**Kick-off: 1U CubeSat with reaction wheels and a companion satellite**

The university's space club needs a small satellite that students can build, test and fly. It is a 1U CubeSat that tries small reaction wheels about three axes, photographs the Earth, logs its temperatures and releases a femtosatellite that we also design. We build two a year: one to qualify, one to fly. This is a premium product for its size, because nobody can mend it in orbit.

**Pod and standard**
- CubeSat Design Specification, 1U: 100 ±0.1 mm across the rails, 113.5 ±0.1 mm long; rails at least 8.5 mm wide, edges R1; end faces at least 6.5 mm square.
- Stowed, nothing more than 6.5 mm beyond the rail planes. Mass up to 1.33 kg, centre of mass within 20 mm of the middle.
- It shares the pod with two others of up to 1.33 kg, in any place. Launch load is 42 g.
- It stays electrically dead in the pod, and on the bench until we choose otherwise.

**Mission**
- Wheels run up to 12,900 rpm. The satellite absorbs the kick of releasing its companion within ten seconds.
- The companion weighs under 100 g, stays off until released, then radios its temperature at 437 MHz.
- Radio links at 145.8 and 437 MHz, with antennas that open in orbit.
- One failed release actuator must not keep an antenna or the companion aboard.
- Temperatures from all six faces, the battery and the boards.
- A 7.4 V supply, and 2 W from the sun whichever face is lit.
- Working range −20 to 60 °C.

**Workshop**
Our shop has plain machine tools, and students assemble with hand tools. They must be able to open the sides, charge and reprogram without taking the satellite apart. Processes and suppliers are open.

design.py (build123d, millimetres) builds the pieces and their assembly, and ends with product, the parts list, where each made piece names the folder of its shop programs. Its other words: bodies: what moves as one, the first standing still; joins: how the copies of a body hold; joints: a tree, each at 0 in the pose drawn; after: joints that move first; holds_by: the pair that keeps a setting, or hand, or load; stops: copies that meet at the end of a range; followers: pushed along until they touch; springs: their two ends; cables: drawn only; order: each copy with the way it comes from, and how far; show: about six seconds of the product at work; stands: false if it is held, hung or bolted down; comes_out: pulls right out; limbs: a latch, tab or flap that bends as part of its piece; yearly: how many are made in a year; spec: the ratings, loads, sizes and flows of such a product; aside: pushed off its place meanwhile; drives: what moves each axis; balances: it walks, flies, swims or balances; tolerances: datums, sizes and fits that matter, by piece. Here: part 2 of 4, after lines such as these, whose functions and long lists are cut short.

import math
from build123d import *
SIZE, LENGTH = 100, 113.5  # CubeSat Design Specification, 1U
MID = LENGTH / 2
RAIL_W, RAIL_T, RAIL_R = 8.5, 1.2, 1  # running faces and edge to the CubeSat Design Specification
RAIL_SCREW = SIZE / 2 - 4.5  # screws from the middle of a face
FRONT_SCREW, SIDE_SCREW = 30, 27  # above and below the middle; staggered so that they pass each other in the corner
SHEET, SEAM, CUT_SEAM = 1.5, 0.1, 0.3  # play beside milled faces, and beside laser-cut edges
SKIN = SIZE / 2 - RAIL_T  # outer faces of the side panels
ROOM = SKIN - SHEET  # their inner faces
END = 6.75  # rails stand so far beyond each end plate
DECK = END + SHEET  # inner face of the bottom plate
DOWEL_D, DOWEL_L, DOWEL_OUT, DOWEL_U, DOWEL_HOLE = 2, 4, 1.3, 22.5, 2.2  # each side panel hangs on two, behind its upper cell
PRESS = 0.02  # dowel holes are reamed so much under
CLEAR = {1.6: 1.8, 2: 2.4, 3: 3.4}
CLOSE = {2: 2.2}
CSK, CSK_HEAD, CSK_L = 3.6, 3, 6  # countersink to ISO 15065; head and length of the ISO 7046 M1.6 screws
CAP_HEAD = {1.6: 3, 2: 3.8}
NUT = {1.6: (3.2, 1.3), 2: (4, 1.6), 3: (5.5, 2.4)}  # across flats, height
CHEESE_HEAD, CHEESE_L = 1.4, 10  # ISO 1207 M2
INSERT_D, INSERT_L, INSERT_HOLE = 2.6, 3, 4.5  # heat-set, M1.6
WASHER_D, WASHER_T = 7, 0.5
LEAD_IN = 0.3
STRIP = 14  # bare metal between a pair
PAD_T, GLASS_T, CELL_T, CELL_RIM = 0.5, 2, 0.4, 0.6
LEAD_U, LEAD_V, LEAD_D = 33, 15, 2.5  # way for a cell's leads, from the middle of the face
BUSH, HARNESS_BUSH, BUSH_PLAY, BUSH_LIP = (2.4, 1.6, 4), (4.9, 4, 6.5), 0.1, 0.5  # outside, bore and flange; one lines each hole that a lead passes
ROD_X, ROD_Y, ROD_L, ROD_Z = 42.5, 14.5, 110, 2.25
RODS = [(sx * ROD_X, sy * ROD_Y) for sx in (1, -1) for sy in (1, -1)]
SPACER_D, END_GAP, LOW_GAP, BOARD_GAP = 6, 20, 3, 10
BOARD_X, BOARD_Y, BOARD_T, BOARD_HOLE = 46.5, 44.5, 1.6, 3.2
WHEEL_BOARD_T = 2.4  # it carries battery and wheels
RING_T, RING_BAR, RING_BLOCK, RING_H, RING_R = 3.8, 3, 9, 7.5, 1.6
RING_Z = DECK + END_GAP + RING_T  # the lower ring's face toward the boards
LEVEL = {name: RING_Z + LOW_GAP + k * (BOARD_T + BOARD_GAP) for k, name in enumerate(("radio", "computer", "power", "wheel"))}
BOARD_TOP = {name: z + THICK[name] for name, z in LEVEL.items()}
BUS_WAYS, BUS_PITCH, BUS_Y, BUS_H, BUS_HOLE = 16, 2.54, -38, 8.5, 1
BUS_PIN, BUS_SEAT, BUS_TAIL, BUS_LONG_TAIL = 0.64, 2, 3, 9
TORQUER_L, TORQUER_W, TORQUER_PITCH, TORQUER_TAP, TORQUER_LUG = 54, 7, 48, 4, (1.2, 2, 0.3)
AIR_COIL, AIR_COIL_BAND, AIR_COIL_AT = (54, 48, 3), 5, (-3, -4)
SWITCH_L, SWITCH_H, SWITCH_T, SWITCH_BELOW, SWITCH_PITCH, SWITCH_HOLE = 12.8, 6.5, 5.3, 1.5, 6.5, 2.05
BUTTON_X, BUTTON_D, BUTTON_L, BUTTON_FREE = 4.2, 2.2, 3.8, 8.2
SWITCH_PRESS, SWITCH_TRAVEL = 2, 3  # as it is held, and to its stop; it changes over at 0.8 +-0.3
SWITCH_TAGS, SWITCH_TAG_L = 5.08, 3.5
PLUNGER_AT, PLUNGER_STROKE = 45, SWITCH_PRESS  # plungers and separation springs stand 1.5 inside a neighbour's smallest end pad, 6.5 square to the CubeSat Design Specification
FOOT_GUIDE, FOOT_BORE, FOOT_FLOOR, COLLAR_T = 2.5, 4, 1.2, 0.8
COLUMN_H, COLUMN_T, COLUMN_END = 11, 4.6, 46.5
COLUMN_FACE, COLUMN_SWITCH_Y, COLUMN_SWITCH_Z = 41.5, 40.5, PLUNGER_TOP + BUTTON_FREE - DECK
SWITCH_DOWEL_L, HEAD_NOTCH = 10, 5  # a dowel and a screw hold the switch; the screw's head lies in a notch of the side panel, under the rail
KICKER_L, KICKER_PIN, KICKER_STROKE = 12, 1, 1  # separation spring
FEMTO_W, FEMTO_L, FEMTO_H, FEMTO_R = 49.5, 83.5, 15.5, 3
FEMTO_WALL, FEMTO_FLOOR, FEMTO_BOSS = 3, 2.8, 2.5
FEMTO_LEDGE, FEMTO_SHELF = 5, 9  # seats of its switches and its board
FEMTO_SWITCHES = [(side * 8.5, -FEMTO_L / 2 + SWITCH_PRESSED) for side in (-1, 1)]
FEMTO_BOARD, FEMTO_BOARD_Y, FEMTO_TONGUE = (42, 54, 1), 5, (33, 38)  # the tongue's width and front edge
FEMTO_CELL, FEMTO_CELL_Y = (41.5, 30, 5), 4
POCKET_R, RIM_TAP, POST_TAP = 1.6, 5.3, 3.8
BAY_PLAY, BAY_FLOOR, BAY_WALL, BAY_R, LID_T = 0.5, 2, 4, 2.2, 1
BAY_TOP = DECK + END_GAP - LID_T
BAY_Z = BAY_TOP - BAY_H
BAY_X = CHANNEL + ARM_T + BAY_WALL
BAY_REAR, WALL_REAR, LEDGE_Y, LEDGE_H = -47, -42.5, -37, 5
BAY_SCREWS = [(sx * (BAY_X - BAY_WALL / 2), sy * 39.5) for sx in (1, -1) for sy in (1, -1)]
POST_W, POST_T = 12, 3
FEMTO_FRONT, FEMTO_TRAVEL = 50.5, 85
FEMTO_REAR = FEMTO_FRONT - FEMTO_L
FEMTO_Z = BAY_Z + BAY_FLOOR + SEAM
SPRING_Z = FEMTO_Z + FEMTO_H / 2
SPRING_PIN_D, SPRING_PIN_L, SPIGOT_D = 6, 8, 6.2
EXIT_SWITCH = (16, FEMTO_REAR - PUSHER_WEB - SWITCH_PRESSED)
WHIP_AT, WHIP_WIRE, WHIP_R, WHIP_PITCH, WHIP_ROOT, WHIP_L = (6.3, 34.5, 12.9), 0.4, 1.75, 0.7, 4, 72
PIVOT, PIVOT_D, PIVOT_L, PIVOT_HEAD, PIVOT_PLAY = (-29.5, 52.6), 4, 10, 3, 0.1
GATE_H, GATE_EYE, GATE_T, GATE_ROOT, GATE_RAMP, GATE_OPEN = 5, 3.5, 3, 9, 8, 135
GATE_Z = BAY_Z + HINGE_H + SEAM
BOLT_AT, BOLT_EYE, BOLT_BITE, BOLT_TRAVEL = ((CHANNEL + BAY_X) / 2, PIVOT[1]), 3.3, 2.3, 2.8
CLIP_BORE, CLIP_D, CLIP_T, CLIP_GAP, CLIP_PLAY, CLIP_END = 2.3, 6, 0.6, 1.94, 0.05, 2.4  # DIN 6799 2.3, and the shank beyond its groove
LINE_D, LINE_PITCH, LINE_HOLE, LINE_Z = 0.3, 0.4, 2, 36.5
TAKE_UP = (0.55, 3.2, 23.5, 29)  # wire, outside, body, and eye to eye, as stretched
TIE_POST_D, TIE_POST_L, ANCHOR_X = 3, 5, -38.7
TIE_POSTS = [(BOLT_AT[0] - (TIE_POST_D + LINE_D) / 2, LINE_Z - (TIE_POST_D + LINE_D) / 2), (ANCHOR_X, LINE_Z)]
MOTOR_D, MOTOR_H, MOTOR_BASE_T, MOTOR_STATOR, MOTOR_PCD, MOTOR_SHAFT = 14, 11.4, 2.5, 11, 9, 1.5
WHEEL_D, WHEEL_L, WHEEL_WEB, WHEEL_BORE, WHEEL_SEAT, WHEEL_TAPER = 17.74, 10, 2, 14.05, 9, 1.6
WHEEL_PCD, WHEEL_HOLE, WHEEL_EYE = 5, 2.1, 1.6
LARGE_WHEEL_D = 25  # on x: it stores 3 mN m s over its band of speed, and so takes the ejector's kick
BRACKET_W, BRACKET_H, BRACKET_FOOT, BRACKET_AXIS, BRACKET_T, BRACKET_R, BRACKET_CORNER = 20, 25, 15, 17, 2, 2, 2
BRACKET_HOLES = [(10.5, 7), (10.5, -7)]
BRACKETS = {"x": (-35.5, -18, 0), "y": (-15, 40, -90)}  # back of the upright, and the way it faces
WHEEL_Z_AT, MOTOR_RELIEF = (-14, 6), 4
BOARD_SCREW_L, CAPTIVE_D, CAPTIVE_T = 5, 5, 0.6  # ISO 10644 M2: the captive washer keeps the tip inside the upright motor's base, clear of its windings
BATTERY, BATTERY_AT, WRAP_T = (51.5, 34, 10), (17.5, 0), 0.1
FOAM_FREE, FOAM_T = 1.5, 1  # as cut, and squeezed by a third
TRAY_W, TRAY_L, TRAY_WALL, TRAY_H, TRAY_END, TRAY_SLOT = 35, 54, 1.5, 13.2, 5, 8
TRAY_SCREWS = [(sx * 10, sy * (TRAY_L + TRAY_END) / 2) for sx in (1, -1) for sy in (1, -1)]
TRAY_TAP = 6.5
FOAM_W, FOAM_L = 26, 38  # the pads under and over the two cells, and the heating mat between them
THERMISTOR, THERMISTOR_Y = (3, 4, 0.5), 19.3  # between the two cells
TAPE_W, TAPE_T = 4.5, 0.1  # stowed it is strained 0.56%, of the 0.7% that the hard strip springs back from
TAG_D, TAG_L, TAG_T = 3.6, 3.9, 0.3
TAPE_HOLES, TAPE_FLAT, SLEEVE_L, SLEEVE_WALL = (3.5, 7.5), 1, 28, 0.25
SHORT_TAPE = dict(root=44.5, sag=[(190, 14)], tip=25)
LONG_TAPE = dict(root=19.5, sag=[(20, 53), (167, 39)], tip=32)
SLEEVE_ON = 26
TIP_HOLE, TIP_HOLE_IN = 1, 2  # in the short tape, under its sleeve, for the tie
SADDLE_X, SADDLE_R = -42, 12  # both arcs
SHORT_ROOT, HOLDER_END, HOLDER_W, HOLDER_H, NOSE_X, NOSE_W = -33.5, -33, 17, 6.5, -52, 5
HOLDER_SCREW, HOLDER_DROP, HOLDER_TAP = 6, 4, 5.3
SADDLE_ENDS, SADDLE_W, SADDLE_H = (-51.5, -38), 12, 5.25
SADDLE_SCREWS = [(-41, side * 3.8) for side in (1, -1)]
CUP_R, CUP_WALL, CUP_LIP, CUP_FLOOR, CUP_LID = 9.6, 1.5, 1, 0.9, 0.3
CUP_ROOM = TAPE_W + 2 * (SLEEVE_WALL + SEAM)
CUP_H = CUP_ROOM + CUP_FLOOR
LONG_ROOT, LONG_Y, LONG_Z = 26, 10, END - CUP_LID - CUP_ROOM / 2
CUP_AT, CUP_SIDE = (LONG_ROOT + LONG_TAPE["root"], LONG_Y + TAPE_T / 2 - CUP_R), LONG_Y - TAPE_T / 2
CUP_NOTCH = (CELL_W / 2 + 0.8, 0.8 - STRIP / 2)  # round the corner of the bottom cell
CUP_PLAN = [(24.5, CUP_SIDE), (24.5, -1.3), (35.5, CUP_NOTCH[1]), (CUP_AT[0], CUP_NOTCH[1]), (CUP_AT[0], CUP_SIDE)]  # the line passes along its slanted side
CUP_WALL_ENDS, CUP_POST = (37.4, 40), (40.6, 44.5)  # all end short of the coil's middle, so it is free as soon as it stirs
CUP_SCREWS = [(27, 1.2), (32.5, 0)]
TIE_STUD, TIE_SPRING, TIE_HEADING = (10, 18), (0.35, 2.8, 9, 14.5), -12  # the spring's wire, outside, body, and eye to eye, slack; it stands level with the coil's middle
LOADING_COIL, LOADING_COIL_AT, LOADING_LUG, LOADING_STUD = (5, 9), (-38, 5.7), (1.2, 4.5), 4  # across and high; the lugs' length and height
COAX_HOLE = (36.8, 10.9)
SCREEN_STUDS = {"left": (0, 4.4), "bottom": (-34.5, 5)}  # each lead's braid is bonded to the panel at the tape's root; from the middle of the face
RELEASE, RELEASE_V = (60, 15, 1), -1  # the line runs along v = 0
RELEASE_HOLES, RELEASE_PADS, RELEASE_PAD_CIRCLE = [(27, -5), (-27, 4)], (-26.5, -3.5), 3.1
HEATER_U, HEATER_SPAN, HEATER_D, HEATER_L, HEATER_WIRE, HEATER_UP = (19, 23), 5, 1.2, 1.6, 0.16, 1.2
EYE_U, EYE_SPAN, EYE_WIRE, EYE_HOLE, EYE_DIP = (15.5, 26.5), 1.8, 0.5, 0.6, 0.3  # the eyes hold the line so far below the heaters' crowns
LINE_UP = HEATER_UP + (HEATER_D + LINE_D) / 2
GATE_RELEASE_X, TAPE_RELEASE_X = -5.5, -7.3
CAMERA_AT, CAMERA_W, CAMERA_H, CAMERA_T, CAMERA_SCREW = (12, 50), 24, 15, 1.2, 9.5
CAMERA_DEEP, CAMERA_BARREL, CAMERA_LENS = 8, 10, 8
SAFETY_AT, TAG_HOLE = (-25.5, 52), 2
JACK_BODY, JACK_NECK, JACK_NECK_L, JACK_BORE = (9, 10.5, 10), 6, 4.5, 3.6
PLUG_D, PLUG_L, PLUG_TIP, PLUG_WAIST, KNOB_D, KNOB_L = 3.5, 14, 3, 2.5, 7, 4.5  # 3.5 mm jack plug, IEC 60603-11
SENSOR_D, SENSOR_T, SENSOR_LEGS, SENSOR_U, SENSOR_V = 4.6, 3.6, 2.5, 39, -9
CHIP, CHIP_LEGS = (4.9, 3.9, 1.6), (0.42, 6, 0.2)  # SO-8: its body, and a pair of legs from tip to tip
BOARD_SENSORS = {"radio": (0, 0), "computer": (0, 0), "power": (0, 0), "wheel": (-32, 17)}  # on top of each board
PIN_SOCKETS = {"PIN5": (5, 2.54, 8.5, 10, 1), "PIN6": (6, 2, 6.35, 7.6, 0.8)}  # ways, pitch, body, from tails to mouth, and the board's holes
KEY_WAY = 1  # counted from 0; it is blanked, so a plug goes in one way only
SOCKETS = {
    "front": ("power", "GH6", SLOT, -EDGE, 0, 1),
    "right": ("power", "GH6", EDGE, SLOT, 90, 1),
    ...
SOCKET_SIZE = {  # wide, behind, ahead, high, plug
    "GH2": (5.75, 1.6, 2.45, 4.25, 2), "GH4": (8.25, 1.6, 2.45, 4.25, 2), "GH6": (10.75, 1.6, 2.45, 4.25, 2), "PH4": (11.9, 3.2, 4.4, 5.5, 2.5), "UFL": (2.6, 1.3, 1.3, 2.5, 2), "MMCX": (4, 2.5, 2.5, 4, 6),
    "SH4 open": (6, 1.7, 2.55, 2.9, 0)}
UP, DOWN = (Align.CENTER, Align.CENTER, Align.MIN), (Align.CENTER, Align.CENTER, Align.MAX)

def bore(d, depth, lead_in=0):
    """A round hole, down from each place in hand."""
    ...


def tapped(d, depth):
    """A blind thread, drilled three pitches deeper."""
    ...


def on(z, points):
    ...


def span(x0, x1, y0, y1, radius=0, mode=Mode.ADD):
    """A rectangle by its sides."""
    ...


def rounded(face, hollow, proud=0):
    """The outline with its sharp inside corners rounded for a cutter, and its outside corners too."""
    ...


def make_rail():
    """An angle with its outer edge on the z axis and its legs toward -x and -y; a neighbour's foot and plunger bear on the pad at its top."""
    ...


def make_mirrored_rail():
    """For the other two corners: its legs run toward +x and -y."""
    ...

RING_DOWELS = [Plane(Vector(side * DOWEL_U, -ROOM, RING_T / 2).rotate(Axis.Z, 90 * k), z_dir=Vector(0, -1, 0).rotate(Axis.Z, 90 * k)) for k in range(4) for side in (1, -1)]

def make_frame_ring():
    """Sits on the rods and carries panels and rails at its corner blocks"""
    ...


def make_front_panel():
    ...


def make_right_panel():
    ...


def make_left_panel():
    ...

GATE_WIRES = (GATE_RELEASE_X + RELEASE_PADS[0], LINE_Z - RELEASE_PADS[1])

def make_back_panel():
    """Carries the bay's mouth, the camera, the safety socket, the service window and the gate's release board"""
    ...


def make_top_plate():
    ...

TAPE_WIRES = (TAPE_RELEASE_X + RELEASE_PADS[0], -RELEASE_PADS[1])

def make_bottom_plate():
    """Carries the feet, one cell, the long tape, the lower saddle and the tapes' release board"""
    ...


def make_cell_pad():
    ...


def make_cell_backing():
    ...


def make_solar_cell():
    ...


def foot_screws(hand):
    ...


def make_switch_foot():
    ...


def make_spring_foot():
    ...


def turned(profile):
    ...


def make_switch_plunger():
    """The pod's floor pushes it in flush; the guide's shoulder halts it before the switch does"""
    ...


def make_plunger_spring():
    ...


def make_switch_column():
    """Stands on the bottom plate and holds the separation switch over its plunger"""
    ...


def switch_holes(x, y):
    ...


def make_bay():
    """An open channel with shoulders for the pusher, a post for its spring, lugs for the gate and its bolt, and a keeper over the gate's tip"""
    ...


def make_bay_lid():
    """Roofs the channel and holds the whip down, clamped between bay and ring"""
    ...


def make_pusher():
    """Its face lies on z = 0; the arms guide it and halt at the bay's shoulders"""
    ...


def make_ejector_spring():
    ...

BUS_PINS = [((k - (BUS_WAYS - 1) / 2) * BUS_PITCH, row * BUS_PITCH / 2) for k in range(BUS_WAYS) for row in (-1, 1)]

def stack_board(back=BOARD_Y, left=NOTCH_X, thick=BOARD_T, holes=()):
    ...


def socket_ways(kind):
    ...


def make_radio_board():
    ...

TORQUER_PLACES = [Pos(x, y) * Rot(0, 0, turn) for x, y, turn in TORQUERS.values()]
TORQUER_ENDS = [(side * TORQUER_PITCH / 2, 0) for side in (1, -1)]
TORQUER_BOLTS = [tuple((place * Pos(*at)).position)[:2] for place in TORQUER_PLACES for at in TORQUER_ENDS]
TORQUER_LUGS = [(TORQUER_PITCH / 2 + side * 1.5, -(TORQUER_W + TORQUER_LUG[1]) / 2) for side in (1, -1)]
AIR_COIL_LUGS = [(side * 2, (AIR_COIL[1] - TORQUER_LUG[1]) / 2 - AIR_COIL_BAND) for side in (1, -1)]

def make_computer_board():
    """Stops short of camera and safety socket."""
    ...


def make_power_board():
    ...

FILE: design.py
BRACKET_PLACES = [Pos(x, y) * Rot(0, 0, turn) for x, y, turn in BRACKETS.values()]
MOTOR_SCREWS = [tuple(Vector(MOTOR_PCD / 2, 0).rotate(Axis.Z, 90 * k))[:2] for k in range(4)]
BRACKET_BOLTS = [tuple((place * Pos(*at)).position)[:2] for place in BRACKET_PLACES for at in BRACKET_HOLES]
BATTERY_BOLTS = [(BATTERY_AT[0] + x, BATTERY_AT[1] + y) for x, y in TRAY_SCREWS]
WHEEL_Z_BOLTS = [(WHEEL_Z_AT[0] + x, WHEEL_Z_AT[1] + y) for x, y in MOTOR_SCREWS]
WHEEL_BOARD_HOLES = [*((at, CLOSE[2]) for at in BRACKET_BOLTS + BATTERY_BOLTS + WHEEL_Z_BOLTS), (WHEEL_Z_AT, MOTOR_RELIEF)]


def make_wheel_board():
    return stack_board(thick=WHEEL_BOARD_T, holes=WHEEL_BOARD_HOLES)


EYE_HOLES = [(u, side * EYE_SPAN / 2) for u in EYE_U for side in (1, -1)]


def make_release_board():
    """Two eyes press the line onto two heaters, either of which melts it"""
    long, wide, thick = RELEASE
    with BuildPart() as board:
        with BuildSketch(), Locations((0, RELEASE_V)):
            RectangleRounded(long, wide, 1.5)
        extrude(amount=thick)
        for points, d in ((RELEASE_HOLES, CLEAR[1.6]), (EYE_HOLES, EYE_HOLE)):
            with on(thick, points):
                bore(d, thick)
    return board.part


# ======== Wheels and battery
WHEEL_SCREWS = [tuple(Vector(WHEEL_PCD / 2, 0).rotate(Axis.Z, 90 * k))[:2] for k in range(4)]
WHEEL_MOUTH = WHEEL_WEB - WHEEL_L
WHEEL_INSIDE = [(WHEEL_BORE / 2 + LEAD_IN, WHEEL_MOUTH), (WHEEL_BORE / 2, WHEEL_MOUTH + LEAD_IN), (WHEEL_BORE / 2, -WHEEL_TAPER), (WHEEL_SEAT / 2, 0)]


def wheel_outside(d):
    return [(d / 2 - LEAD_IN, WHEEL_MOUTH), (d / 2, WHEEL_MOUTH + LEAD_IN), (d / 2, WHEEL_WEB - LEAD_IN), (d / 2 - LEAD_IN, WHEEL_WEB)]


def flywheel(d):
    """A brass cup that centres on the motor's bell and is balanced on it; z = 0 is the seat inside it"""
    with BuildPart() as wheel:
        with BuildSketch(Plane.XZ):
            Polygon((WHEEL_EYE / 2, 0), *WHEEL_INSIDE[::-1], *wheel_outside(d), (WHEEL_EYE / 2, WHEEL_WEB), align=None)
        revolve(axis=Axis.Z)
        with on(WHEEL_WEB, WHEEL_SCREWS):
            bore(WHEEL_HOLE, WHEEL_WEB)
    return wheel.part


def make_flywheel():
    return flywheel(WHEEL_D)


def make_large_flywheel():
    return flywheel(LARGE_WHEEL_D)


BRACKET_FACE = Plane((BRACKET_T, 0, BRACKET_AXIS), x_dir=(0, 1, 0), z_dir=(1, 0, 0))


def make_wheel_bracket():
    """The upright's back lies on x = 0, and the foot runs toward +x under the wheel."""
    with BuildPart() as bracket:
        with BuildSketch(Plane.XZ) as section:
            span(0, BRACKET_FOOT, 0, BRACKET_T)
            span(0, BRACKET_T, 0, BRACKET_H)
            fillet(section.vertices().sort_by_distance((BRACKET_T, BRACKET_T, 0))[0], BRACKET_R)
            fillet(section.vertices().sort_by_distance((0, 0, 0))[0], BRACKET_R + BRACKET_T)
        extrude(amount=BRACKET_W / 2, both=True)
        fillet([*bracket.edges().filter_by(Axis.X).group_by(Axis.Z)[-1], *bracket.edges().filter_by(Axis.Z).group_by(Axis.X)[-1]], BRACKET_CORNER)
        with on(BRACKET_T, BRACKET_HOLES):
            bore(CLEAR[2], BRACKET_T)
        with Locations(BRACKET_FACE):
            bore(MOTOR_RELIEF, BRACKET_T)
            with Locations(Rot(0, 0, 45)), Locations(*MOTOR_SCREWS):
                bore(CLEAR[2], BRACKET_T)
    return bracket.part


def battery_shell():
    """Half of the battery's box, with a notch for the leads and thick ends for the screws."""
    with BuildPart() as shell:
        with BuildSketch():
            RectangleRounded(TRAY_W + 2 * TRAY_WALL, TRAY_L + 2 * TRAY_END, BAY_R + TRAY_WALL)
        extrude(amount=TRAY_H)
        with BuildSketch(Plane.XY.offset(TRAY_WALL)):
            RectangleRounded(TRAY_W, TRAY_L, BAY_R)
        extrude(amount=TRAY_H, mode=Mode.SUBTRACT)
        with Locations((0, TRAY_L / 2, LEDGE_H)):
            Box(TRAY_SLOT, 3 * TRAY_END, TRAY_H, align=UP, mode=Mode.SUBTRACT)
    return shell.part


def make_battery_tray():
    with BuildPart() as tray:
        add(battery_shell())
        with on(TRAY_H, TRAY_SCREWS):
            bore(CLEAR[2], TRAY_H)
    return tray.part


def make_battery_cover():
    with BuildPart() as cover:
        add(battery_shell())
        with on(TRAY_H, TRAY_SCREWS):
            tapped(2, TRAY_TAP)
    return cover.part


def battery_layer(thick):
    with BuildPart() as layer:
        with BuildSketch():
            RectangleRounded(FOAM_W, FOAM_L, 2)
        extrude(amount=thick)
    return layer.part


def make_battery_pad():
    return battery_layer(FOAM_FREE)


# ======== Antennas: the root lies along x from the origin, and the tape sags toward -z
def tape_stations(tape):
    """The middle of the strip at each change of curve, as a place whose x runs along the tape."""
    places = [Pos(), Pos(tape["root"], 0, 0)]
    for k, (radius, angle) in enumerate(tape["sag"]):
        places.append(places[-1] * Pos(0, 0, -radius) * Rot(0, angle, 0) * Pos(0, 0, radius))
        places.append(places[-1] * Pos(TAPE_FLAT if k < len(tape["sag"]) - 1 else tape["tip"], 0, 0))
    return places


def tape_antenna(tape, tied=False):
    stations = [place.position for place in tape_stations(tape)]
    with BuildPart() as strip:
        with BuildLine() as path:
            run = Line(stations[0], stations[1])
            for bent, straight in zip(stations[2::2], stations[3::2]):
                TangentArc(run @ 1, bent, tangent=run % 1)
                run = Line(bent, straight)
        with BuildSketch(Plane.YZ):
            Rectangle(TAPE_W, TAPE_T)
        sweep(path=path.wire())
        with on(TAPE_T / 2, [(x, 0) for x in TAPE_HOLES]):
            bore(CLEAR[1.6], TAPE_T)
        if tied:
            with Locations(tape_stations(tape)[-1] * Pos(-TIP_HOLE_IN, 0, TAPE_T)):
                bore(TIP_HOLE, 2 * TAPE_T)
    return strip.part


def make_short_tape():
    return tape_antenna(SHORT_TAPE, tied=True)


def make_long_tape():
    return tape_antenna(LONG_TAPE)


def saddle_section(ends, high, way):
    """Flat on z = 0, then curving away by the saddles' radius, downward or upward."""
    with BuildSketch(Plane.XZ) as section:
        with Locations((SADDLE_X, way * SADDLE_R)):
            Circle(SADDLE_R)
        span(SADDLE_X, ends[1], 0, way * high)
        span(*ends, 0, way * high, mode=Mode.INTERSECT)
    return section.sketch


HOLDER_CLAMPS = [Plane((SHORT_ROOT - x, 0, 0)) for x in TAPE_HOLES]
HOLDER_THREADS = [Plane((-ROOM, side * HOLDER_SCREW, TAPE_T / 2 - HOLDER_DROP), z_dir=(-1, 0, 0)) for side in (1, -1)]
LOADING_THREAD = Plane((*LOADING_COIL_AT, 0))


def make_short_tape_holder():
    """An insulator on the left panel with the tape's root on z = 0; its nose is the upper saddle"""
    with BuildPart() as holder:
        extrude(saddle_section((NOSE_X, HOLDER_END), HOLDER_H, -1), HOLDER_W / 2, both=True)
        with BuildSketch():
            for side in (1, -1):
                span(-SIZE, -ROOM, side * NOSE_W / 2, side * HOLDER_W)
        extrude(amount=-HOLDER_H, mode=Mode.SUBTRACT)
        with Locations(*HOLDER_CLAMPS):
            bore(INSERT_D, INSERT_HOLE)
        with Locations(LOADING_THREAD):
            bore(3, HOLDER_H)
        with Locations(*HOLDER_THREADS):
            tapped(1.6, HOLDER_TAP)
    return holder.part


SADDLE_THREADS = [Plane((x, y, SADDLE_H)) for x, y in SADDLE_SCREWS]


def make_tape_saddle():
    """Leads the stowed short tape round the bottom plate's edge, clear of the cell; the tape runs on z = 0"""
    with BuildPart() as saddle:
        extrude(saddle_section(SADDLE_ENDS, SADDLE_H, 1), SADDLE_W / 2, both=True)
        with Locations(*SADDLE_THREADS):
            bore(1.6, SADDLE_H)
    return saddle.part


CUP_CLAMPS = [Plane((LONG_ROOT + x, CUP_SIDE, -CUP_ROOM / 2), z_dir=(0, 1, 0)) for x in TAPE_HOLES]


def cassette_outline():
    with BuildSketch() as plan:
        with Locations((CUP_AT[0] + CUP_LIP - CUP_WALL, CUP_AT[1])):
            Circle(CUP_R + CUP_WALL)
        span(0, SIZE, CUP_SIDE, SIZE, mode=Mode.SUBTRACT)
        span(0, CUP_NOTCH[0], -SIZE, CUP_NOTCH[1], mode=Mode.SUBTRACT)
        Polygon(*CUP_PLAN, align=None)
    return rounded(plan.face(), POCKET_R)


def make_long_tape_holder():
    """An insulating cassette whose lid lies on z = 0: the tape's root is screwed to its side, and the stowed coil stands on its floor"""
    with BuildPart() as holder:
        extrude(cassette_outline(), CUP_H, dir=(0, 0, -1))
        with BuildSketch():
            with Locations(CUP_AT):
                Circle(CUP_R)
            span(CUP_WALL_ENDS[0], CUP_POST[0], -SIZE, CUP_AT[1])
            span(CUP_WALL_ENDS[1], SIZE, CUP_AT[1], SIZE)
            span(CUP_POST[1], SIZE, -SIZE, SIZE)
        extrude(amount=-CUP_ROOM, mode=Mode.SUBTRACT)
        with on(0, CUP_SCREWS):
            bore(1.6, CUP_H)
        with Locations(*CUP_CLAMPS):
            bore(INSERT_D, INSERT_HOLE)
    return holder.part


def make_cassette_lid():
    """Clamped between cassette and bottom plate; it roofs the coil where that overhangs the plate"""
    with BuildPart() as lid:
        extrude(cassette_outline(), CUP_LID, dir=(0, 0, 1))
        with on(CUP_LID, CUP_SCREWS):
            bore(CLEAR[1.6], CUP_LID)
    return lid.part


# ======== Camera and safety pin
CAMERA_HOLES = [(side * CAMERA_SCREW, 0) for side in (1, -1)]


def make_camera_bracket():
    with BuildPart() as bracket:
        with BuildSketch():
            RectangleRounded(CAMERA_W, CAMERA_H, 2)
        extrude(amount=CAMERA_DEEP)
        with Locations((0, 0, CAMERA_DEEP)):
            bore(CAMERA_BARREL + 0.2, CAMERA_DEEP, LEAD_IN)
        with on(CAMERA_DEEP, CAMERA_HOLES):
            bore(1.6, CAMERA_DEEP)
    return bracket.part


SAFETY_PROFILE = [  # radius and height, from the tip to the knob; the socket's spring drops into the waist
    (0.7, -PLUG_L), (PLUG_TIP / 2, 1.2 - PLUG_L), (PLUG_TIP / 2, 1.8 - PLUG_L), (PLUG_WAIST / 2, 3.6 - PLUG_L), (PLUG_WAIST / 2, 4.2 - PLUG_L), (PLUG_D / 2, 5.2 - PLUG_L),
    (PLUG_D / 2, 0), (KNOB_D / 2 - LEAD_IN, 0), (KNOB_D / 2, LEAD_IN), (KNOB_D / 2, KNOB_L - LEAD_IN), (KNOB_D / 2 - LEAD_IN, KNOB_L)]


def make_safety_pin():
    """Pulled before flight; the cross hole takes its warning tag."""
    with BuildPart() as pin:
        add(turned(SAFETY_PROFILE))
        with Locations(Plane((0, 0, KNOB_L / 2), z_dir=(1, 0, 0))):
            Hole(TAG_HOLE / 2)
    return pin.part


# ======== Bought parts
def cap_screw(d, length):
    with BuildPart() as screw:
        Cylinder(d / 2, length, align=DOWN)
        chamfer(screw.edges().group_by(Axis.Z)[0], 0.12 * d)
        Cylinder(CAP_HEAD[d] / 2, d, align=UP)
        chamfer(screw.edges().group_by(Axis.Z)[-1], 0.07 * d)
        with BuildSketch(Plane.XY.offset(d)):
            RegularPolygon(0.75, 6, major_radius=False)
        extrude(amount=-d / 2, mode=Mode.SUBTRACT)
    return screw.part


def make_board_motor_screw():
    """A cap screw with a captive washer, which bears on z = 0."""
    with BuildPart() as screw:
        Cylinder(CAPTIVE_D / 2, CAPTIVE_T, align=UP)
        with Locations((0, 0, CAPTIVE_T)):
            add(cap_screw(2, BOARD_SCREW_L))
    return screw.part


def make_countersunk_screw():
    with BuildPart() as screw:
        add(turned([(CSK_HEAD / 2, 0), (CSK_HEAD / 2, (CSK_HEAD - CSK) / 2), (0.8, 0.8 - CSK / 2), (0.8, 0.2 - CSK_L), (0.6, -CSK_L)]))
        with PolarLocations(0, 2, angular_range=180):
            Box(1.6, 0.35, 0.55, align=DOWN, mode=Mode.SUBTRACT)
    return screw.part


def make_cheese_screw():
    with BuildPart() as screw:
        add(turned([(CAP_HEAD[2] / 2 - 0.2, CHEESE_HEAD), (CAP_HEAD[2] / 2, CHEESE_HEAD - 0.2), (CAP_HEAD[2] / 2, 0), (1, 0), (1, 0.25 - CHEESE_L), (0.75, -CHEESE_L)]))
        with Locations((0, 0, CHEESE_HEAD)):
            Box(2 * CAP_HEAD[2], 0.5, 0.6, align=DOWN, mode=Mode.SUBTRACT)
    return screw.part

def make_insert():
    with BuildPart() as insert:
        Cylinder(INSERT_D / 2, INSERT_L, align=DOWN)
        Hole(0.8)
    return insert.part


def hex_nut(d, flats, high):
    with BuildPart() as nut:
        with BuildSketch():
            RegularPolygon(flats / 2, 6, major_radius=False)
        extrude(amount=high)
        add(turned([(flats / 2 - 0.01, 0), (0.6 * flats, 0.07 * flats), (0.6 * flats, high - 0.07 * flats), (flats / 2 - 0.01, high)]), mode=Mode.INTERSECT)
        Hole(d / 2)
    return nut.part


def sleeve(outer, inner, length, edge=0):
    with BuildPart() as tube:
        Cylinder(outer / 2, length, align=UP)
        if edge:
            chamfer(tube.edges().filter_by(GeomType.CIRCLE), edge)
        if inner:
            Hole(inner / 2)
    return tube.part


def make_rod():
    with BuildPart() as rod:
        Cylinder(1.5, ROD_L, align=DOWN)
        chamfer(rod.edges().filter_by(GeomType.CIRCLE), 0.35)
    return rod.part


def make_shoulder_screw():
    with BuildPart() as screw:
        add(turned([(3.2, PIVOT_L + PIVOT_HEAD), (3.5, PIVOT_L + PIVOT_HEAD - LEAD_IN), (3.5, PIVOT_L), (PIVOT_D / 2, PIVOT_L), (PIVOT_D / 2, 0), (1.1, 0), (1.1, -1.5), (1.5, -1.5), (1.5, -6.7), (1.2, -7)]))
        with BuildSketch(Plane.XY.offset(PIVOT_L + PIVOT_HEAD)):
            RegularPolygon(1, 6, major_radius=False)
        extrude(amount=-1.5, mode=Mode.SUBTRACT)
    return screw.part


def make_separation_spring_body():
    with BuildPart() as body:
        Cylinder(1.5, KICKER_L, align=DOWN)
        chamfer(body.edges().filter_by(GeomType.CIRCLE), 0.3)
        bore(KICKER_PIN + 0.1, 0.45)
        with Locations((0, 0, -0.45)):
            bore(KICKER_PIN + 0.48, 0.7 * KICKER_L)
        with Locations((0, 0, -KICKER_L)):
            Box(6, 0.4, 0.5, align=UP, mode=Mode.SUBTRACT)
    return body.part


def make_separation_spring_pin():
    with BuildPart() as pin:
        add(turned([(KICKER_PIN / 2, KICKER_STROKE), (KICKER_PIN / 2, -0.45), (KICKER_PIN / 2 + 0.21, -0.45), (KICKER_PIN / 2 + 0.21, -1.07)]))
        fillet(pin.edges().filter_by(GeomType.CIRCLE).sort_by(Axis.Z)[-1], 0.42 * KICKER_PIN)
    return pin.part


def make_switch_case():
    top = SWITCH_H - SWITCH_BELOW
    with BuildPart() as case:
        with Locations((0, top - SWITCH_H / 2)):
            Box(SWITCH_L, SWITCH_H, SWITCH_T, align=UP)
        chamfer(case.edges().filter_by(Axis.Z), 0.4)
        with on(SWITCH_T, switch_holes(0, 0)):
            bore(SWITCH_HOLE, SWITCH_T)
        with Locations(Plane((BUTTON_X, top, SWITCH_T / 2), z_dir=(0, 1, 0))):
            bore(BUTTON_D + 0.1, top - BUTTON_FREE + BUTTON_L + SWITCH_TRAVEL)  # the button's guide
    return case.part


def make_switch_button():
    with BuildPart() as button:
        with Locations(Plane((BUTTON_X, BUTTON_FREE, SWITCH_T / 2), z_dir=(0, 1, 0))):
            Cylinder(BUTTON_D / 2, BUTTON_L, align=DOWN)
        fillet(button.faces().sort_by(Axis.Y)[-1].edges(), 0.25)
    return button.part


def make_switch_terminals():
    with BuildPart() as tags:
        with Locations((0, -SWITCH_BELOW - SWITCH_TAG_L / 2, SWITCH_T / 2)), GridLocations(SWITCH_TAGS, 0, 3, 1):
            Box(0.5, SWITCH_TAG_L, 1.2)
    return tags.part


def make_motor_base():
    with BuildPart() as base:
        with BuildSketch():
            Circle(MOTOR_D / 2 - 0.25)
            with PolarLocations(MOTOR_D / 2, 4, 45):
                Circle(2.2, mode=Mode.SUBTRACT)
        extrude(amount=MOTOR_BASE_T)
        Cylinder(2.5, MOTOR_H - 3, align=UP)  # tube for the two bearings
        with on(MOTOR_BASE_T, MOTOR_SCREWS):
            bore(2, MOTOR_BASE_T)
        Hole(MOTOR_SHAFT / 2 + 0.05)
    return base.part


def make_motor_windings():
    with BuildPart() as stator:
        with Locations((0, 0, 5.6)):
            Cylinder(MOTOR_STATOR / 2, 4)
            Cylinder(MOTOR_STATOR / 2 - 0.8, 5.4)
            Hole(2.5)
            with PolarLocations(MOTOR_STATOR / 2 - 0.8, 9):
                Box(3, 0.5, MOTOR_H, mode=Mode.SUBTRACT)  # between nine coils
    return stator.part


def make_motor_bell():
    skirt = MOTOR_BASE_T + 0.5
    with BuildPart() as bell:
        with BuildSketch(Plane.XZ):
            Polygon((0, 0.5), (MOTOR_SHAFT / 2, 0.5), (MOTOR_SHAFT / 2, MOTOR_H - 2.6), (MOTOR_STATOR / 2 + 0.2, MOTOR_H - 2.6), (MOTOR_STATOR / 2 + 0.2, skirt), (MOTOR_D / 2, skirt),
                    (MOTOR_D / 2, MOTOR_H - 1.9), (WHEEL_SEAT / 2 - 0.4, MOTOR_H), (MOTOR_SHAFT / 2, MOTOR_H), (MOTOR_SHAFT / 2, MOTOR_H + 1.5), (0, MOTOR_H + 1.5), align=None)
        revolve(axis=Axis.Z)
        with on(MOTOR_H, WHEEL_SCREWS):
            bore(2, 2.6)
    return bell.part


def pouch(long, wide, thick):
    """A lithium polymer cell with its protection board at +x."""
    with BuildPart() as cell:
        with Locations((-2.25, 0)):
            Box(long - 4.5, wide, thick, align=UP)
        fillet(cell.edges().filter_by(Axis.X), 0.3 * thick)
        fillet(cell.faces().sort_by(Axis.X)[0].edges(), 0.12 * thick)
        with Locations((long / 2 - 2.25, 0, thick / 2)):
            Box(4.5, wide - 1.5, 3.6)
    return cell.part


def pouch_sleeve(long, wide, thick):
    """Insulates a cell from its box; it is shut at the tail."""
    with BuildPart() as film:
        with BuildSketch(Plane.YZ.offset(-long / 2 - WRAP_T)), Locations((0, thick / 2)):
            RectangleRounded(wide + 2 * WRAP_T, thick + 2 * WRAP_T, 0.3 * thick + WRAP_T)
        extrude(amount=long + WRAP_T)
        with BuildSketch(Plane.YZ.offset(-long / 2)), Locations((0, thick / 2)):
            RectangleRounded(wide, thick, 0.3 * thick)
        extrude(amount=long, mode=Mode.SUBTRACT)
    return film.part


def lead_bush(outer, inner, flange):
    """Bonded into a panel from inside; z = 0 is the panel's inner face."""
    with BuildPart() as bush:
        Cylinder(outer / 2, SHEET, align=UP)
        chamfer(bush.edges().group_by(Axis.Z)[-1], 0.15)
        Cylinder(flange / 2, BUSH_LIP, align=DOWN)
        Hole(inner / 2)
    return bush.part


def make_clip():
    """Its mouth opens toward -x."""
    with BuildPart() as clip:
        with BuildSketch():
            Circle(CLIP_D / 2)
            Circle(CLIP_BORE / 2, mode=Mode.SUBTRACT)
            span(-CLIP_D, 0, -CLIP_GAP / 2, CLIP_GAP / 2, mode=Mode.SUBTRACT)
        extrude(amount=CLIP_T)
    return clip.part


def make_torque_rod():
    """A winding on an iron core between two threaded end blocks, one with the solder lugs."""
    block = TORQUER_L - TORQUER_PITCH
    with BuildPart() as rod:
        with Locations(Plane((0, 0, TORQUER_W / 2), z_dir=(1, 0, 0))):
            Cylinder(TORQUER_W / 2 - 0.2, TORQUER_PITCH - block)
        with Locations(*TORQUER_ENDS):
            Box(block, TORQUER_W, TORQUER_W, align=UP)
        with Locations(*TORQUER_LUGS):
            Box(*TORQUER_LUG, align=UP)
        with Locations(*TORQUER_ENDS), Locations(Rot(180, 0, 0)):
            bore(2, TORQUER_TAP)
    return rod.part


def make_air_coil():
    long, wide, thick = AIR_COIL
    with BuildPart() as coil:
        with BuildSketch():
            RectangleRounded(long, wide, AIR_COIL_BAND + 3)
            offset(amount=-AIR_COIL_BAND, mode=Mode.SUBTRACT)
        extrude(amount=-thick)
        with Locations(*AIR_COIL_LUGS):
            Box(*TORQUER_LUG, align=DOWN)
    return coil.part


def make_thermistor():
    with BuildPart() as film:
        Box(*THERMISTOR, align=UP)
    return film.part


def make_bus_socket():
    with BuildPart() as strip:
        Box(BUS_WAYS * BUS_PITCH, 5, BUS_H, align=UP)
        with on(BUS_H, BUS_PINS):
            Box(0.7, 0.7, BUS_H - BUS_SEAT, align=DOWN, mode=Mode.SUBTRACT)
            Box(BUS_PIN - PRESS, BUS_PIN - PRESS, BUS_H, align=DOWN, mode=Mode.SUBTRACT)
    return strip.part


def bus_tails(length):
    with BuildPart() as tails:
        with on(BUS_SEAT, BUS_PINS):
            Box(BUS_PIN, BUS_PIN, BUS_SEAT + length, align=DOWN)
    return tails.part


def socket(kind):
    """A side-entry socket, open or with its keyed plug latched in; the leads leave toward -y."""
    wide, behind, ahead, high, plug = SOCKET_SIZE[kind]
    with BuildPart() as pair:
        with BuildSketch():
            span(-wide / 2, wide / 2, -ahead, behind)
        extrude(amount=high)
        if plug:
            with Locations((0, -ahead - plug / 2, high / 2)):
                Box(0.75 * wide, plug, 0.6 * high)
                with Locations((0, 0, 0.3 * high)):
                    Box(0.35 * wide, plug, 0.2 * high, align=UP)  # latch
        else:
            with Locations((0, -ahead, high / 2)):
                Box(0.75 * wide, 2 * ahead, 0.6 * high, mode=Mode.SUBTRACT)
    return pair.part


def pin_socket(kind):
    """Its tails go down through the board along the x axis, and its mouth looks toward -y."""
    ways, pitch, body, reach, _ = PIN_SOCKETS[kind]
    tail = pitch / 5
    with BuildPart() as strip:
        with BuildSketch():
            span(-ways * pitch / 2, ways * pitch / 2, -reach, body - reach)
        extrude(amount=pitch)
        with Locations(*[(u, 0, (pitch + tail) / 2) for u in socket_ways(kind)]):
            Box(tail, tail, (pitch + tail) / 2 + BUS_TAIL, align=DOWN)
            Box(tail, reach - body, tail, align=(Align.CENTER, Align.MAX, Align.MAX))
        with Locations(*[(u, -reach, pitch / 2) for k, u in enumerate(socket_ways(kind)) if k != KEY_WAY]):
            Box(0.4 * pitch, 1.5 * body, 0.4 * pitch, mode=Mode.SUBTRACT)
    return strip.part


def make_temperature_sensor():
    """TO-92, with its flat on z = 0 and its legs toward +y."""
    with BuildPart() as sensor:
        with BuildSketch(Plane.XZ):
            with Locations((0, SENSOR_T - SENSOR_D / 2)):
                Circle(SENSOR_D / 2)
            span(-SENSOR_D, SENSOR_D, -SENSOR_D, 0, mode=Mode.SUBTRACT)
        extrude(amount=SENSOR_D / 2, both=True)
        with Locations((0, (SENSOR_D + SENSOR_LEGS) / 2, SENSOR_T / 2)), GridLocations(1.27, 0, 3, 1):
            Box(0.45, SENSOR_LEGS, 0.4)
    return sensor.part


def make_board_sensor():
    """SO-8, with its legs toward -y and +y."""
    with BuildPart() as chip:
        Box(*CHIP, align=UP)
        with GridLocations(1.27, 0, 4, 1):
            Box(*CHIP_LEGS, align=UP)
    return chip.part


def make_heater():
    """A coil of resistance wire on two legs; the line crosses its crown along y."""
    with BuildPart() as heater:
        with BuildSketch(Plane.YZ):
            with Locations((0, HEATER_UP)):
                Circle(HEATER_D / 2)
                Circle(HEATER_D / 2 - HEATER_WIRE, mode=Mode.SUBTRACT)
        extrude(amount=HEATER_L / 2, both=True)
        with BuildSketch(Plane.XZ):
            span(-HEATER_SPAN / 2 - 0.5, HEATER_SPAN / 2 + 0.5, 0, HEATER_WIRE)
            span(-HEATER_SPAN / 2 + 0.5, HEATER_SPAN / 2 - 0.5, 0, HEATER_UP - HEATER_D / 2 + HEATER_WIRE)
            span(-HEATER_SPAN / 2 + 0.5 + HEATER_WIRE, HEATER_SPAN / 2 - 0.5 - HEATER_WIRE, 0, HEATER_UP - HEATER_D / 2, mode=Mode.SUBTRACT)
        extrude(amount=HEATER_WIRE, both=True)
    return heater.part


def make_line_eye():
    """A wire loop with its legs in the board; the line passes under its crown."""
    half = EYE_SPAN / 2
    knee = LINE_UP - EYE_DIP + (LINE_D + EYE_WIRE) / 2 - half
    with BuildPart() as eye:
        with BuildLine(Plane.XZ) as path:
            Line((-half, -RELEASE[2]), (-half, knee))
            ThreePointArc((-half, knee), (0, knee + half), (half, knee))
            Line((half, knee), (half, -RELEASE[2]))
        with BuildSketch(Plane.XY.offset(-RELEASE[2])), Locations((-half, 0)):
            Circle(EYE_WIRE / 2)
        sweep(path=path.wire())
    return eye.part


def make_feed_tag():
    """A solder tag, with its tail toward +x."""
    with BuildPart() as tag:
        with BuildSketch():
            Circle(TAG_D / 2)
            span(0, TAG_L, -1, 1)
            Circle(CLEAR[1.6] / 2, mode=Mode.SUBTRACT)
        extrude(amount=TAG_T)
    return tag.part


def make_loading_coil():
    """A former on a threaded stud, with a slug in its top, and lugs toward -x and -y."""
    (d, high), (lug, up) = LOADING_COIL, LOADING_LUG
    with BuildPart() as coil:
        Cylinder(d / 2, high, align=UP)
        Cylinder(1.5, LOADING_STUD, align=DOWN)
        with Locations((0, 0, up)), PolarLocations(d / 2, 2, 180, 180):
            Box(2 * lug, 0.6, 0.6)
        with Locations((0, 0, high)):
            bore(3, 1)
            Box(2, 0.5, 2, align=DOWN, mode=Mode.SUBTRACT)
    return coil.part


def extension_spring(wire, outer, body, long):
    """Lies along x with one eye on the origin."""
    with BuildPart() as spring:
        with Locations(Plane.YZ.offset(long / 2)):
            Cylinder(outer / 2, body)
            Cylinder(outer / 2 - wire, body - 2 * wire, mode=Mode.SUBTRACT)
        with BuildSketch():
            for end, way in ((0, 1), (long, -1)):
                with Locations((end, 0)):
                    Circle(outer / 2)
                    Circle(outer / 2 - wire, mode=Mode.SUBTRACT)
                span(end + way * (outer - wire) / 2, long / 2 - way * (body - wire) / 2, -wire / 2, wire / 2)
        extrude(amount=wire / 2, both=True)
    return spring.part


def make_camera():
    """The board's front lies on z = 0, and the lens looks along +z."""
    tip = CAMERA_DEEP + SHEET
    with BuildPart() as camera:
        Box(CAMERA_W, CAMERA_H, CAMERA_T, align=DOWN)
        add(turned([(CAMERA_BARREL / 2, 0), (CAMERA_BARREL / 2, 5), (CAMERA_LENS / 2, 5), (CAMERA_LENS / 2, tip), (CAMERA_LENS / 2 - 0.8, tip), (2, tip - 1), (1.2, tip - 0.6)]))
        with Locations((0, 0, -CAMERA_T)):
            Box(8, 4, 2, align=DOWN)  # its socket
        with Locations(*CAMERA_HOLES):
            bore(CLEAR[1.6], CAMERA_T)
    return camera.part


JACK_TAGS = [(-2.8, 3.6), (2.8, 3.6), (0, -5.4)]


def make_safety_socket():
    wide, high, deep = JACK_BODY
    with BuildPart() as jack:
        with Locations((0, -0.75)):
            Box(wide, high, deep, align=DOWN)
        chamfer(jack.edges().filter_by(Axis.Z), 0.5)
        Cylinder(JACK_NECK / 2, JACK_NECK_L, align=UP)
        with on(-deep, JACK_TAGS):
            Box(1.2, 0.3, 3.5, align=DOWN)
        with Locations((0, 0, JACK_NECK_L)):
            bore(JACK_BORE, PLUG_L + 0.2, LEAD_IN)
    return jack.part


def make_tip_sleeve():
    """Shrunk on the tape's tip, which ends at the origin, and pinched shut beyond it."""
    with BuildPart() as tube:
        with BuildSketch(Plane.YZ.offset(-SLEEVE_ON)):
            RectangleRounded(TAPE_W + 2 * SLEEVE_WALL, TAPE_T + 2 * SLEEVE_WALL, SLEEVE_WALL)
        extrude(amount=SLEEVE_L)
        Box(SLEEVE_ON, TAPE_W, TAPE_T, align=(Align.MAX, Align.CENTER, Align.CENTER), mode=Mode.SUBTRACT)
    return tube.part


# ======== Where each piece sits, in the satellite's own frame
def facing(origin, x_dir, z_dir):
    return Plane(origin, x_dir, z_dir).location


def at_height(z, points, turn=Rot()):
    return [Pos(x, y, z) * turn for x, y in points]


FLIP = Rot(180, 0, 0)
SIDES = ("front", "right", "back", "left")
FACES = {name: Rot(0, 0, 90 * k) * facing((0, -ROOM, MID), (1, 0, 0), (0, -1, 0)) for k, name in enumerate(SIDES)}
FACES |= {"top": Pos(0, 0, LENGTH - DECK), "bottom": facing((0, 0, DECK), (-1, 0, 0), (0, 0, -1))}
CELLS = [(face, side) for face in FACES for side in (1, -1) if (face, side) not in (("back", -1), ("bottom", 1))]  # the bay's mouth and the tapes' stowage each take the place of one


def cell_layer_places(below, thick):
    """The second of a pair lies turned over, so that both lead holes are at one end."""
    return [FACES[face] * (Pos(0, STRIP / 2, SHEET + below) if side > 0 else Pos(0, -STRIP / 2, SHEET + below + thick) * FLIP) for face, side in CELLS]


CELL_PLACES = [FACES[face] * Rot(0, 0, 90 - 90 * side) * Pos(0, STRIP / 2, SHEET + PAD_T + GLASS_T) for face, side in CELLS]
BUSHES = [*((face, LEAD_U, side * LEAD_V) for face, side in CELLS), ("bottom", -COAX_HOLE[0], COAX_HOLE[1])]
HARNESS_BUSHES = [("back", -GATE_WIRES[0], GATE_WIRES[1] - MID), ("bottom", -TAPE_WIRES[0], TAPE_WIRES[1])]
CORNERS = [(1, 1), (-1, -1), (-1, 1), (1, -1)]
HALF_TURNS = [Rot(), Rot(0, 0, 180)]
RAIL_PLACES, MIRRORED_RAIL_PLACES = [[turn * Pos(hand * SIZE / 2, SIZE / 2, MID) for turn in HALF_TURNS] for hand in (1, -1)]
RAIL_SCREWS = [FACES[face] * Pos(sx * RAIL_SCREW, sy * (SIDE_SCREW if k % 2 else FRONT_SCREW), SHEET + RAIL_T) for k, face in enumerate(SIDES) for sx, sy in CORNERS]
RING_PLACES = [Pos(0, 0, RING_Z) * FLIP, Pos(0, 0, LENGTH - RING_Z)]
DOWELS = [RING_PLACES[1] * mouth.location * Pos(0, 0, DOWEL_OUT - DOWEL_L) for mouth in RING_DOWELS]
TOP_NUT = LENGTH - END + WASHER_T
# The boards are clamped by nuts of their own, and the upper ring stands on jack nuts run up to a gauge, so no board's thickness lies between the rails' screws
STACK_NUTS = at_height(BOARD_TOP["wheel"] + WASHER_T, RODS) + at_height(LENGTH - RING_Z, RODS, FLIP)

SWITCH_FEET = [turn * Pos(PLUNGER_AT, PLUNGER_AT) for turn in HALF_TURNS]
SPRING_FEET = [turn * Pos(-PLUNGER_AT, PLUNGER_AT) for turn in HALF_TURNS]
BAY = Pos(0, 0, BAY_Z)
FEMTO = Pos(0, FEMTO_FRONT - FEMTO_L / 2, FEMTO_Z)
PUSHER = facing((0, FEMTO_REAR, SPRING_Z), (-1, 0, 0), (0, 1, 0))
SPRING_FOOTING = facing((0, BAY_REAR, SPRING_Z), (1, 0, 0), (0, 1, 0))
GATE = Pos(*PIVOT, GATE_Z)
GATE_SPRING = GATE * Pos(0, 0, GATE_H + SEAM)
BOLT = Pos(*BOLT_AT)
POST_PLACES = [FACES["back"] * Pos(-x, z - MID) for x, z in TIE_POSTS]
TAKE_UP_PLACE = POST_PLACES[1] * Pos(0, 0, SHEET + TIE_POST_L + TAKE_UP[0] / 2) * Rot(0, 0, 180)
SWITCHES = [
    *[turn * facing((COLUMN_FACE + SWITCH_T, COLUMN_SWITCH_Y, DECK + COLUMN_SWITCH_Z), (0, 1, 0), (-1, 0, 0)) for turn in HALF_TURNS],
    BAY * Pos(*EXIT_SWITCH, LEDGE_H),
    *[FEMTO * Pos(*at, FEMTO_LEDGE) * Rot(0, 0, 180) for at in FEMTO_SWITCHES]]
SWITCH_JOINTS = {"separation switch 1": ("frame", 0), "separation switch 2": ("frame", 0), "exit switch": ("frame", SWITCH_PRESS),
                 "beacon switch 1": ("femtosat", SWITCH_PRESS), "beacon switch 2": ("femtosat", SWITCH_PRESS)}  # what carries it, and how far it is pressed
BUTTONS = [place * Pos(0, -pressed) for place, (_, pressed) in zip(SWITCHES, SWITCH_JOINTS.values())]
SWITCH_SCREWS = [place * Pos(x, y, SWITCH_T) for place in SWITCHES[2:] for x, y in switch_holes(0, 0)]
FOOT_SWITCH_SCREWS, FOOT_SWITCH_DOWELS = [[place * Pos(at) for place in SWITCHES[:2]] for at in switch_holes(0, 0)]
FEMTO_DECK = FEMTO * Pos(0, FEMTO_BOARD_Y, FEMTO_SHELF)
FEMTO_TOP = FEMTO_SHELF + FEMTO_BOARD[2]
WHIP = FEMTO * Pos(WHIP_AT)

WHEEL_DECK = Pos(0, 0, BOARD_TOP["wheel"])
MOTORS = [*[WHEEL_DECK * place * BRACKET_FACE.location * Rot(0, 0, 45) for place in BRACKET_PLACES], WHEEL_DECK * Pos(*WHEEL_Z_AT)]
TRAY = WHEEL_DECK * Pos(*BATTERY_AT)
COVER = TRAY * Pos(0, 0, 2 * TRAY_H) * Rot(0, 180, 0)
BATTERY_STEP = FOAM_T + BATTERY[2] + 2 * WRAP_T
BATTERY_PLACES = [TRAY * Pos(0, 0, TRAY_WALL + FOAM_T + WRAP_T + k * BATTERY_STEP) * Rot(0, 0, 90) for k in range(2)]
THERMISTOR_PLACE = TRAY * Pos(0, THERMISTOR_Y, TRAY_WALL + BATTERY_STEP)
FEMTO_CELL_PLACE = FEMTO * Pos(0, FEMTO_CELL_Y, FEMTO_FLOOR + FOAM_T + WRAP_T) * Rot(0, 0, -90)
LOW_PAD, MAT_PLACE, TOP_PAD = [TRAY * Pos(0, -2, TRAY_WALL + k * BATTERY_STEP) for k in range(3)]
PAD_SEATS = [LOW_PAD, TOP_PAD, FEMTO * Pos(0, FEMTO_CELL_Y + 2, FEMTO_FLOOR)]

SHORT_TAPE_PLACE = Pos(SHORT_ROOT, 0, MID) * Rot(0, 0, 180)
LONG_TAPE_PLACE = Pos(LONG_ROOT, LONG_Y, LONG_Z) * Rot(-90, 0, 0)
TAPES = [(SHORT_TAPE_PLACE, SHORT_TAPE), (LONG_TAPE_PLACE, LONG_TAPE)]
HOLDER = Pos(0, 0, MID - TAPE_T / 2)
TAPE_CLAMPS = [[place * Pos(x, 0, TAPE_T / 2) for x in TAPE_HOLES] for place, _ in TAPES]
# Each tag is soldered to its silvered tape before that is fitted, and its screw draws both onto a brass insert, so no plastic lies in the joint
FEED_TAGS = [TAPE_CLAMPS[0][0] * Rot(0, 0, 210), TAPE_CLAMPS[1][1]]
LOADING_COIL_PLACE = HOLDER * LOADING_THREAD.location
SCREEN_TAGS = [FACES[face] * Pos(at) * FLIP * Rot(0, 0, turn) for (face, at), turn in zip(SCREEN_STUDS.items(), (180, -111))]
RELEASE_LIFT = NUT[1.6][1]
RELEASES = [facing((GATE_RELEASE_X, SKIN + RELEASE_LIFT, LINE_Z), (1, 0, 0), (0, 1, 0)), facing((TAPE_RELEASE_X, 0, END - RELEASE_LIFT), (1, 0, 0), (0, 0, -1))]
RELEASE_BOLTS = [place * Pos(at) for place in RELEASES for at in RELEASE_HOLES]
TIE_STUD_PLACE = Pos(*TIE_STUD, END) * Rot(0, 0, TIE_HEADING) * FLIP
TIE_SPRING_PLACE = TIE_STUD_PLACE * Pos(0, 0, 2 * RELEASE_LIFT + TIE_SPRING[0] / 2)
CAMERA = facing((CAMERA_AT[0], ROOM - CAMERA_DEEP, CAMERA_AT[1]), (-1, 0, 0), (0, 1, 0))
SAFETY = facing((SAFETY_AT[0], ROOM, SAFETY_AT[1]), (-1, 0, 0), (0, 1, 0))
SENSORS = {face: FACES[face] * Pos(SENSOR_U, SENSOR_V) * Rot(0, 180, 0) for face in SIDES} | {
    "top": Pos(SENSOR_U, -24, LENGTH - DECK) * FLIP,
    "bottom": Pos(-36, 23, DECK),
    "bay": facing((BAY_X, -26, SPRING_Z), (0, 0, 1), (1, 0, 0)),
    "frame": Pos(BAY_SCREWS[3][0] + 1.5, -ROOM + 2.5, LENGTH - RING_Z + RING_T),
    "battery": TRAY * facing((-TRAY_W / 2 - TRAY_WALL, -22, TRAY_H + 6), (0, 1, 0), (-1, 0, 0))}


def socket_place(name):
    board, _, x, y, turn, side = SOCKETS[name]
    return Pos(x, y, BOARD_TOP[board] if side > 0 else LEVEL[board]) * Rot(0, 0, turn) * Rot(0, 90 - 90 * side, 0)


def sockets_of(kind):
    return [name for name, entry in SOCKETS.items() if entry[1] == kind]


SAT = Pos(0, 0, PLUNGER_STROKE)


def placed(piece, places):
    return [SAT * place * piece for place in places]


if __name__ == "__main__":
    m16x4, m2x4, m2x5, countersunk_screw, cheese_screw = cap_screw(1.6, 4), cap_screw(2, 4), cap_screw(2, 5), make_countersunk_screw(), make_cheese_screw()
    assembly = Compound(children=[
        *placed(make_rail(), RAIL_PLACES),  # Rail
        *placed(make_mirrored_rail(), MIRRORED_RAIL_PLACES),  # Mirrored rail
        *placed(make_frame_ring(), RING_PLACES),  # Frame ring
        *placed(sleeve(DOWEL_D, 0, DOWEL_L, 0.2), DOWELS),  # Panel dowel
        SAT * FACES["front"] * make_front_panel(),  # Front panel-1
        SAT * FACES["right"] * make_right_panel(),  # Right panel-1
        SAT * FACES["back"] * make_back_panel(),  # Back panel-1
        SAT * FACES["left"] * make_left_panel(),  # Left panel-1
        SAT * FACES["top"] * make_top_plate(),  # Top plate-1
        SAT * FACES["bottom"] * make_bottom_plate(),  # Bottom plate-1
        *placed(countersunk_screw, RAIL_SCREWS),  # Rail screw, thread lock
        *placed(make_cell_pad(), cell_layer_places(0, PAD_T)),  # Cell pad
        *placed(make_cell_backing(), cell_layer_places(PAD_T, GLASS_T)),  # Cell backing
        *placed(make_solar_cell(), CELL_PLACES),  # Solar cell
        *placed(lead_bush(*BUSH), [FACES[face] * Pos(u, v) for face, u, v in BUSHES]),  # Lead bush
        *placed(lead_bush(*HARNESS_BUSH), [FACES[face] * Pos(u, v) for face, u, v in HARNESS_BUSHES]),  # Harness bush
        *placed(make_temperature_sensor(), SENSORS.values()),  # Temperature sensor

        *placed(make_rod(), at_height(ROD_Z + ROD_L, RODS)),  # Stack rod
        *placed(sleeve(WASHER_D, BOARD_HOLE, WASHER_T), at_height(END, RODS, FLIP) + at_height(LENGTH - END, RODS) + at_height(BOARD_TOP["wheel"], RODS)),  # Rod washer
        *placed(hex_nut(3, *NUT[3]), at_height(END - WASHER_T, RODS, FLIP) + at_height(TOP_NUT, RODS) + at_height(TOP_NUT + NUT[3][1], RODS[:1]) + STACK_NUTS),  # Rod nut, thread lock
        *placed(sleeve(SPACER_D, BOARD_HOLE, END_GAP, 0.2), at_height(DECK, RODS) + at_height(LENGTH - DECK - END_GAP, RODS)),  # End spacer
        *placed(sleeve(SPACER_D, BOARD_HOLE, LOW_GAP, 0.2), at_height(RING_Z, RODS)),  # Short spacer
        *placed(sleeve(SPACER_D, BOARD_HOLE, BOARD_GAP, 0.2), [p for z in list(BOARD_TOP.values())[:-1] for p in at_height(z, RODS)]),  # Board spacer
        SAT * Pos(0, 0, LEVEL["radio"]) * make_radio_board(),  # Radio board-1
        SAT * Pos(0, 0, LEVEL["computer"]) * make_computer_board(),  # Computer board-1
        SAT * Pos(0, 0, LEVEL["power"]) * make_power_board(),  # Power board-1
        SAT * Pos(0, 0, LEVEL["wheel"]) * make_wheel_board(),  # Wheel board-1
        *placed(make_bus_socket(), [Pos(0, BUS_Y, BOARD_TOP["radio"])]),  # Bus socket
        *placed(bus_tails(BUS_TAIL), [Pos(0, BUS_Y, BOARD_TOP["radio"])]),  # Bus socket pins
        *placed(make_bus_socket(), [Pos(0, BUS_Y, z) for z in list(BOARD_TOP.values())[1:]]),  # Stacking connector
        *placed(bus_tails(BUS_LONG_TAIL), [Pos(0, BUS_Y, z) for z in list(BOARD_TOP.values())[1:]]),  # Stacking connector pins
        *placed(socket("GH2"), map(socket_place, sockets_of("GH2"))),  # Connector 2-way
        *placed(socket("GH4"), map(socket_place, sockets_of("GH4"))),  # Connector 4-way

        *placed(socket("GH6"), map(socket_place, sockets_of("GH6"))),  # Connector 6-way
        *placed(socket("PH4"), map(socket_place, sockets_of("PH4"))),  # Battery connector
        *placed(socket("UFL"), map(socket_place, sockets_of("UFL"))),  # Coaxial connector
        *placed(socket("MMCX"), map(socket_place, sockets_of("MMCX"))),  # Coaxial connector, side entry
        *placed(pin_socket("PIN5"), map(socket_place, sockets_of("PIN5"))),  # Charging socket
        *placed(pin_socket("PIN6"), map(socket_place, sockets_of("PIN6"))),  # Programming socket
        *placed(make_board_sensor(), [Pos(x, y, BOARD_TOP[name]) for name, (x, y) in BOARD_SENSORS.items()]),  # Board sensor
        *placed(make_torque_rod(), [Pos(0, 0, BOARD_TOP["computer"]) * p for p in TORQUER_PLACES]),  # Torque rod
        *placed(m2x5, at_height(LEVEL["computer"], TORQUER_BOLTS, FLIP)),  # Torque rod screw, thread lock
        SAT * Pos(*AIR_COIL_AT, LEVEL["computer"]) * make_air_coil(),  # Torque coil-1

        *placed(make_switch_foot(), SWITCH_FEET),  # Switch foot
        *placed(make_switch_plunger(), SWITCH_FEET),  # Switch plunger
        *placed(make_plunger_spring(), [p * Pos(0, 0, FOOT_FLOOR + COLLAR_T) for p in SWITCH_FEET]),  # Plunger spring
        *placed(make_switch_column(), [p * Pos(0, 0, DECK) for p in SWITCH_FEET]),  # Switch column
        *placed(cap_screw(2, 16), [p * s for p in SWITCH_FEET for s in at_height(DECK + COLUMN_H, foot_screws(1))]),  # Column screw, thread lock
        *placed(make_spring_foot(), SPRING_FEET),  # Spring foot
        *placed(m2x5, [p * s for p in SPRING_FEET for s in at_height(DECK, foot_screws(-1))]),  # Foot screw, thread lock
        *placed(make_separation_spring_body(), [p * FLIP for p in SPRING_FEET]),  # Separation spring body, thread lock
        *placed(make_separation_spring_pin(), [p * FLIP for p in SPRING_FEET]),  # Separation spring pin
        *placed(make_switch_case(), SWITCHES),  # Microswitch
        *placed(make_switch_button(), BUTTONS),  # Microswitch button
        *placed(make_switch_terminals(), SWITCHES),  # Microswitch terminals
        *placed(cap_screw(2, 10), SWITCH_SCREWS),  # Switch screw, thread lock
        *placed(cheese_screw, [p * FLIP for p in FOOT_SWITCH_SCREWS]),  # Foot switch screw, thread lock
        *placed(sleeve(DOWEL_D, 0, SWITCH_DOWEL_L, 0.2), FOOT_SWITCH_DOWELS),  # Foot switch dowel

        SAT * BAY * make_bay(),  # Bay-1
        SAT * Pos(0, 0, BAY_TOP) * make_bay_lid(),  # Bay lid-1
        *placed(cap_screw(2, 10), at_height(RING_Z, BAY_SCREWS)),  # Bay screw, thread lock
        SAT * SPRING_FOOTING * sleeve(SPRING_PIN_D, 0, SPRING_PIN_L, 0.5),  # Spring guide pin-1
        SAT * SPRING_FOOTING * Pos(0, 0, POST_T) * make_ejector_spring(),  # Ejector spring-1
        SAT * PUSHER * make_pusher(),  # Pusher-1
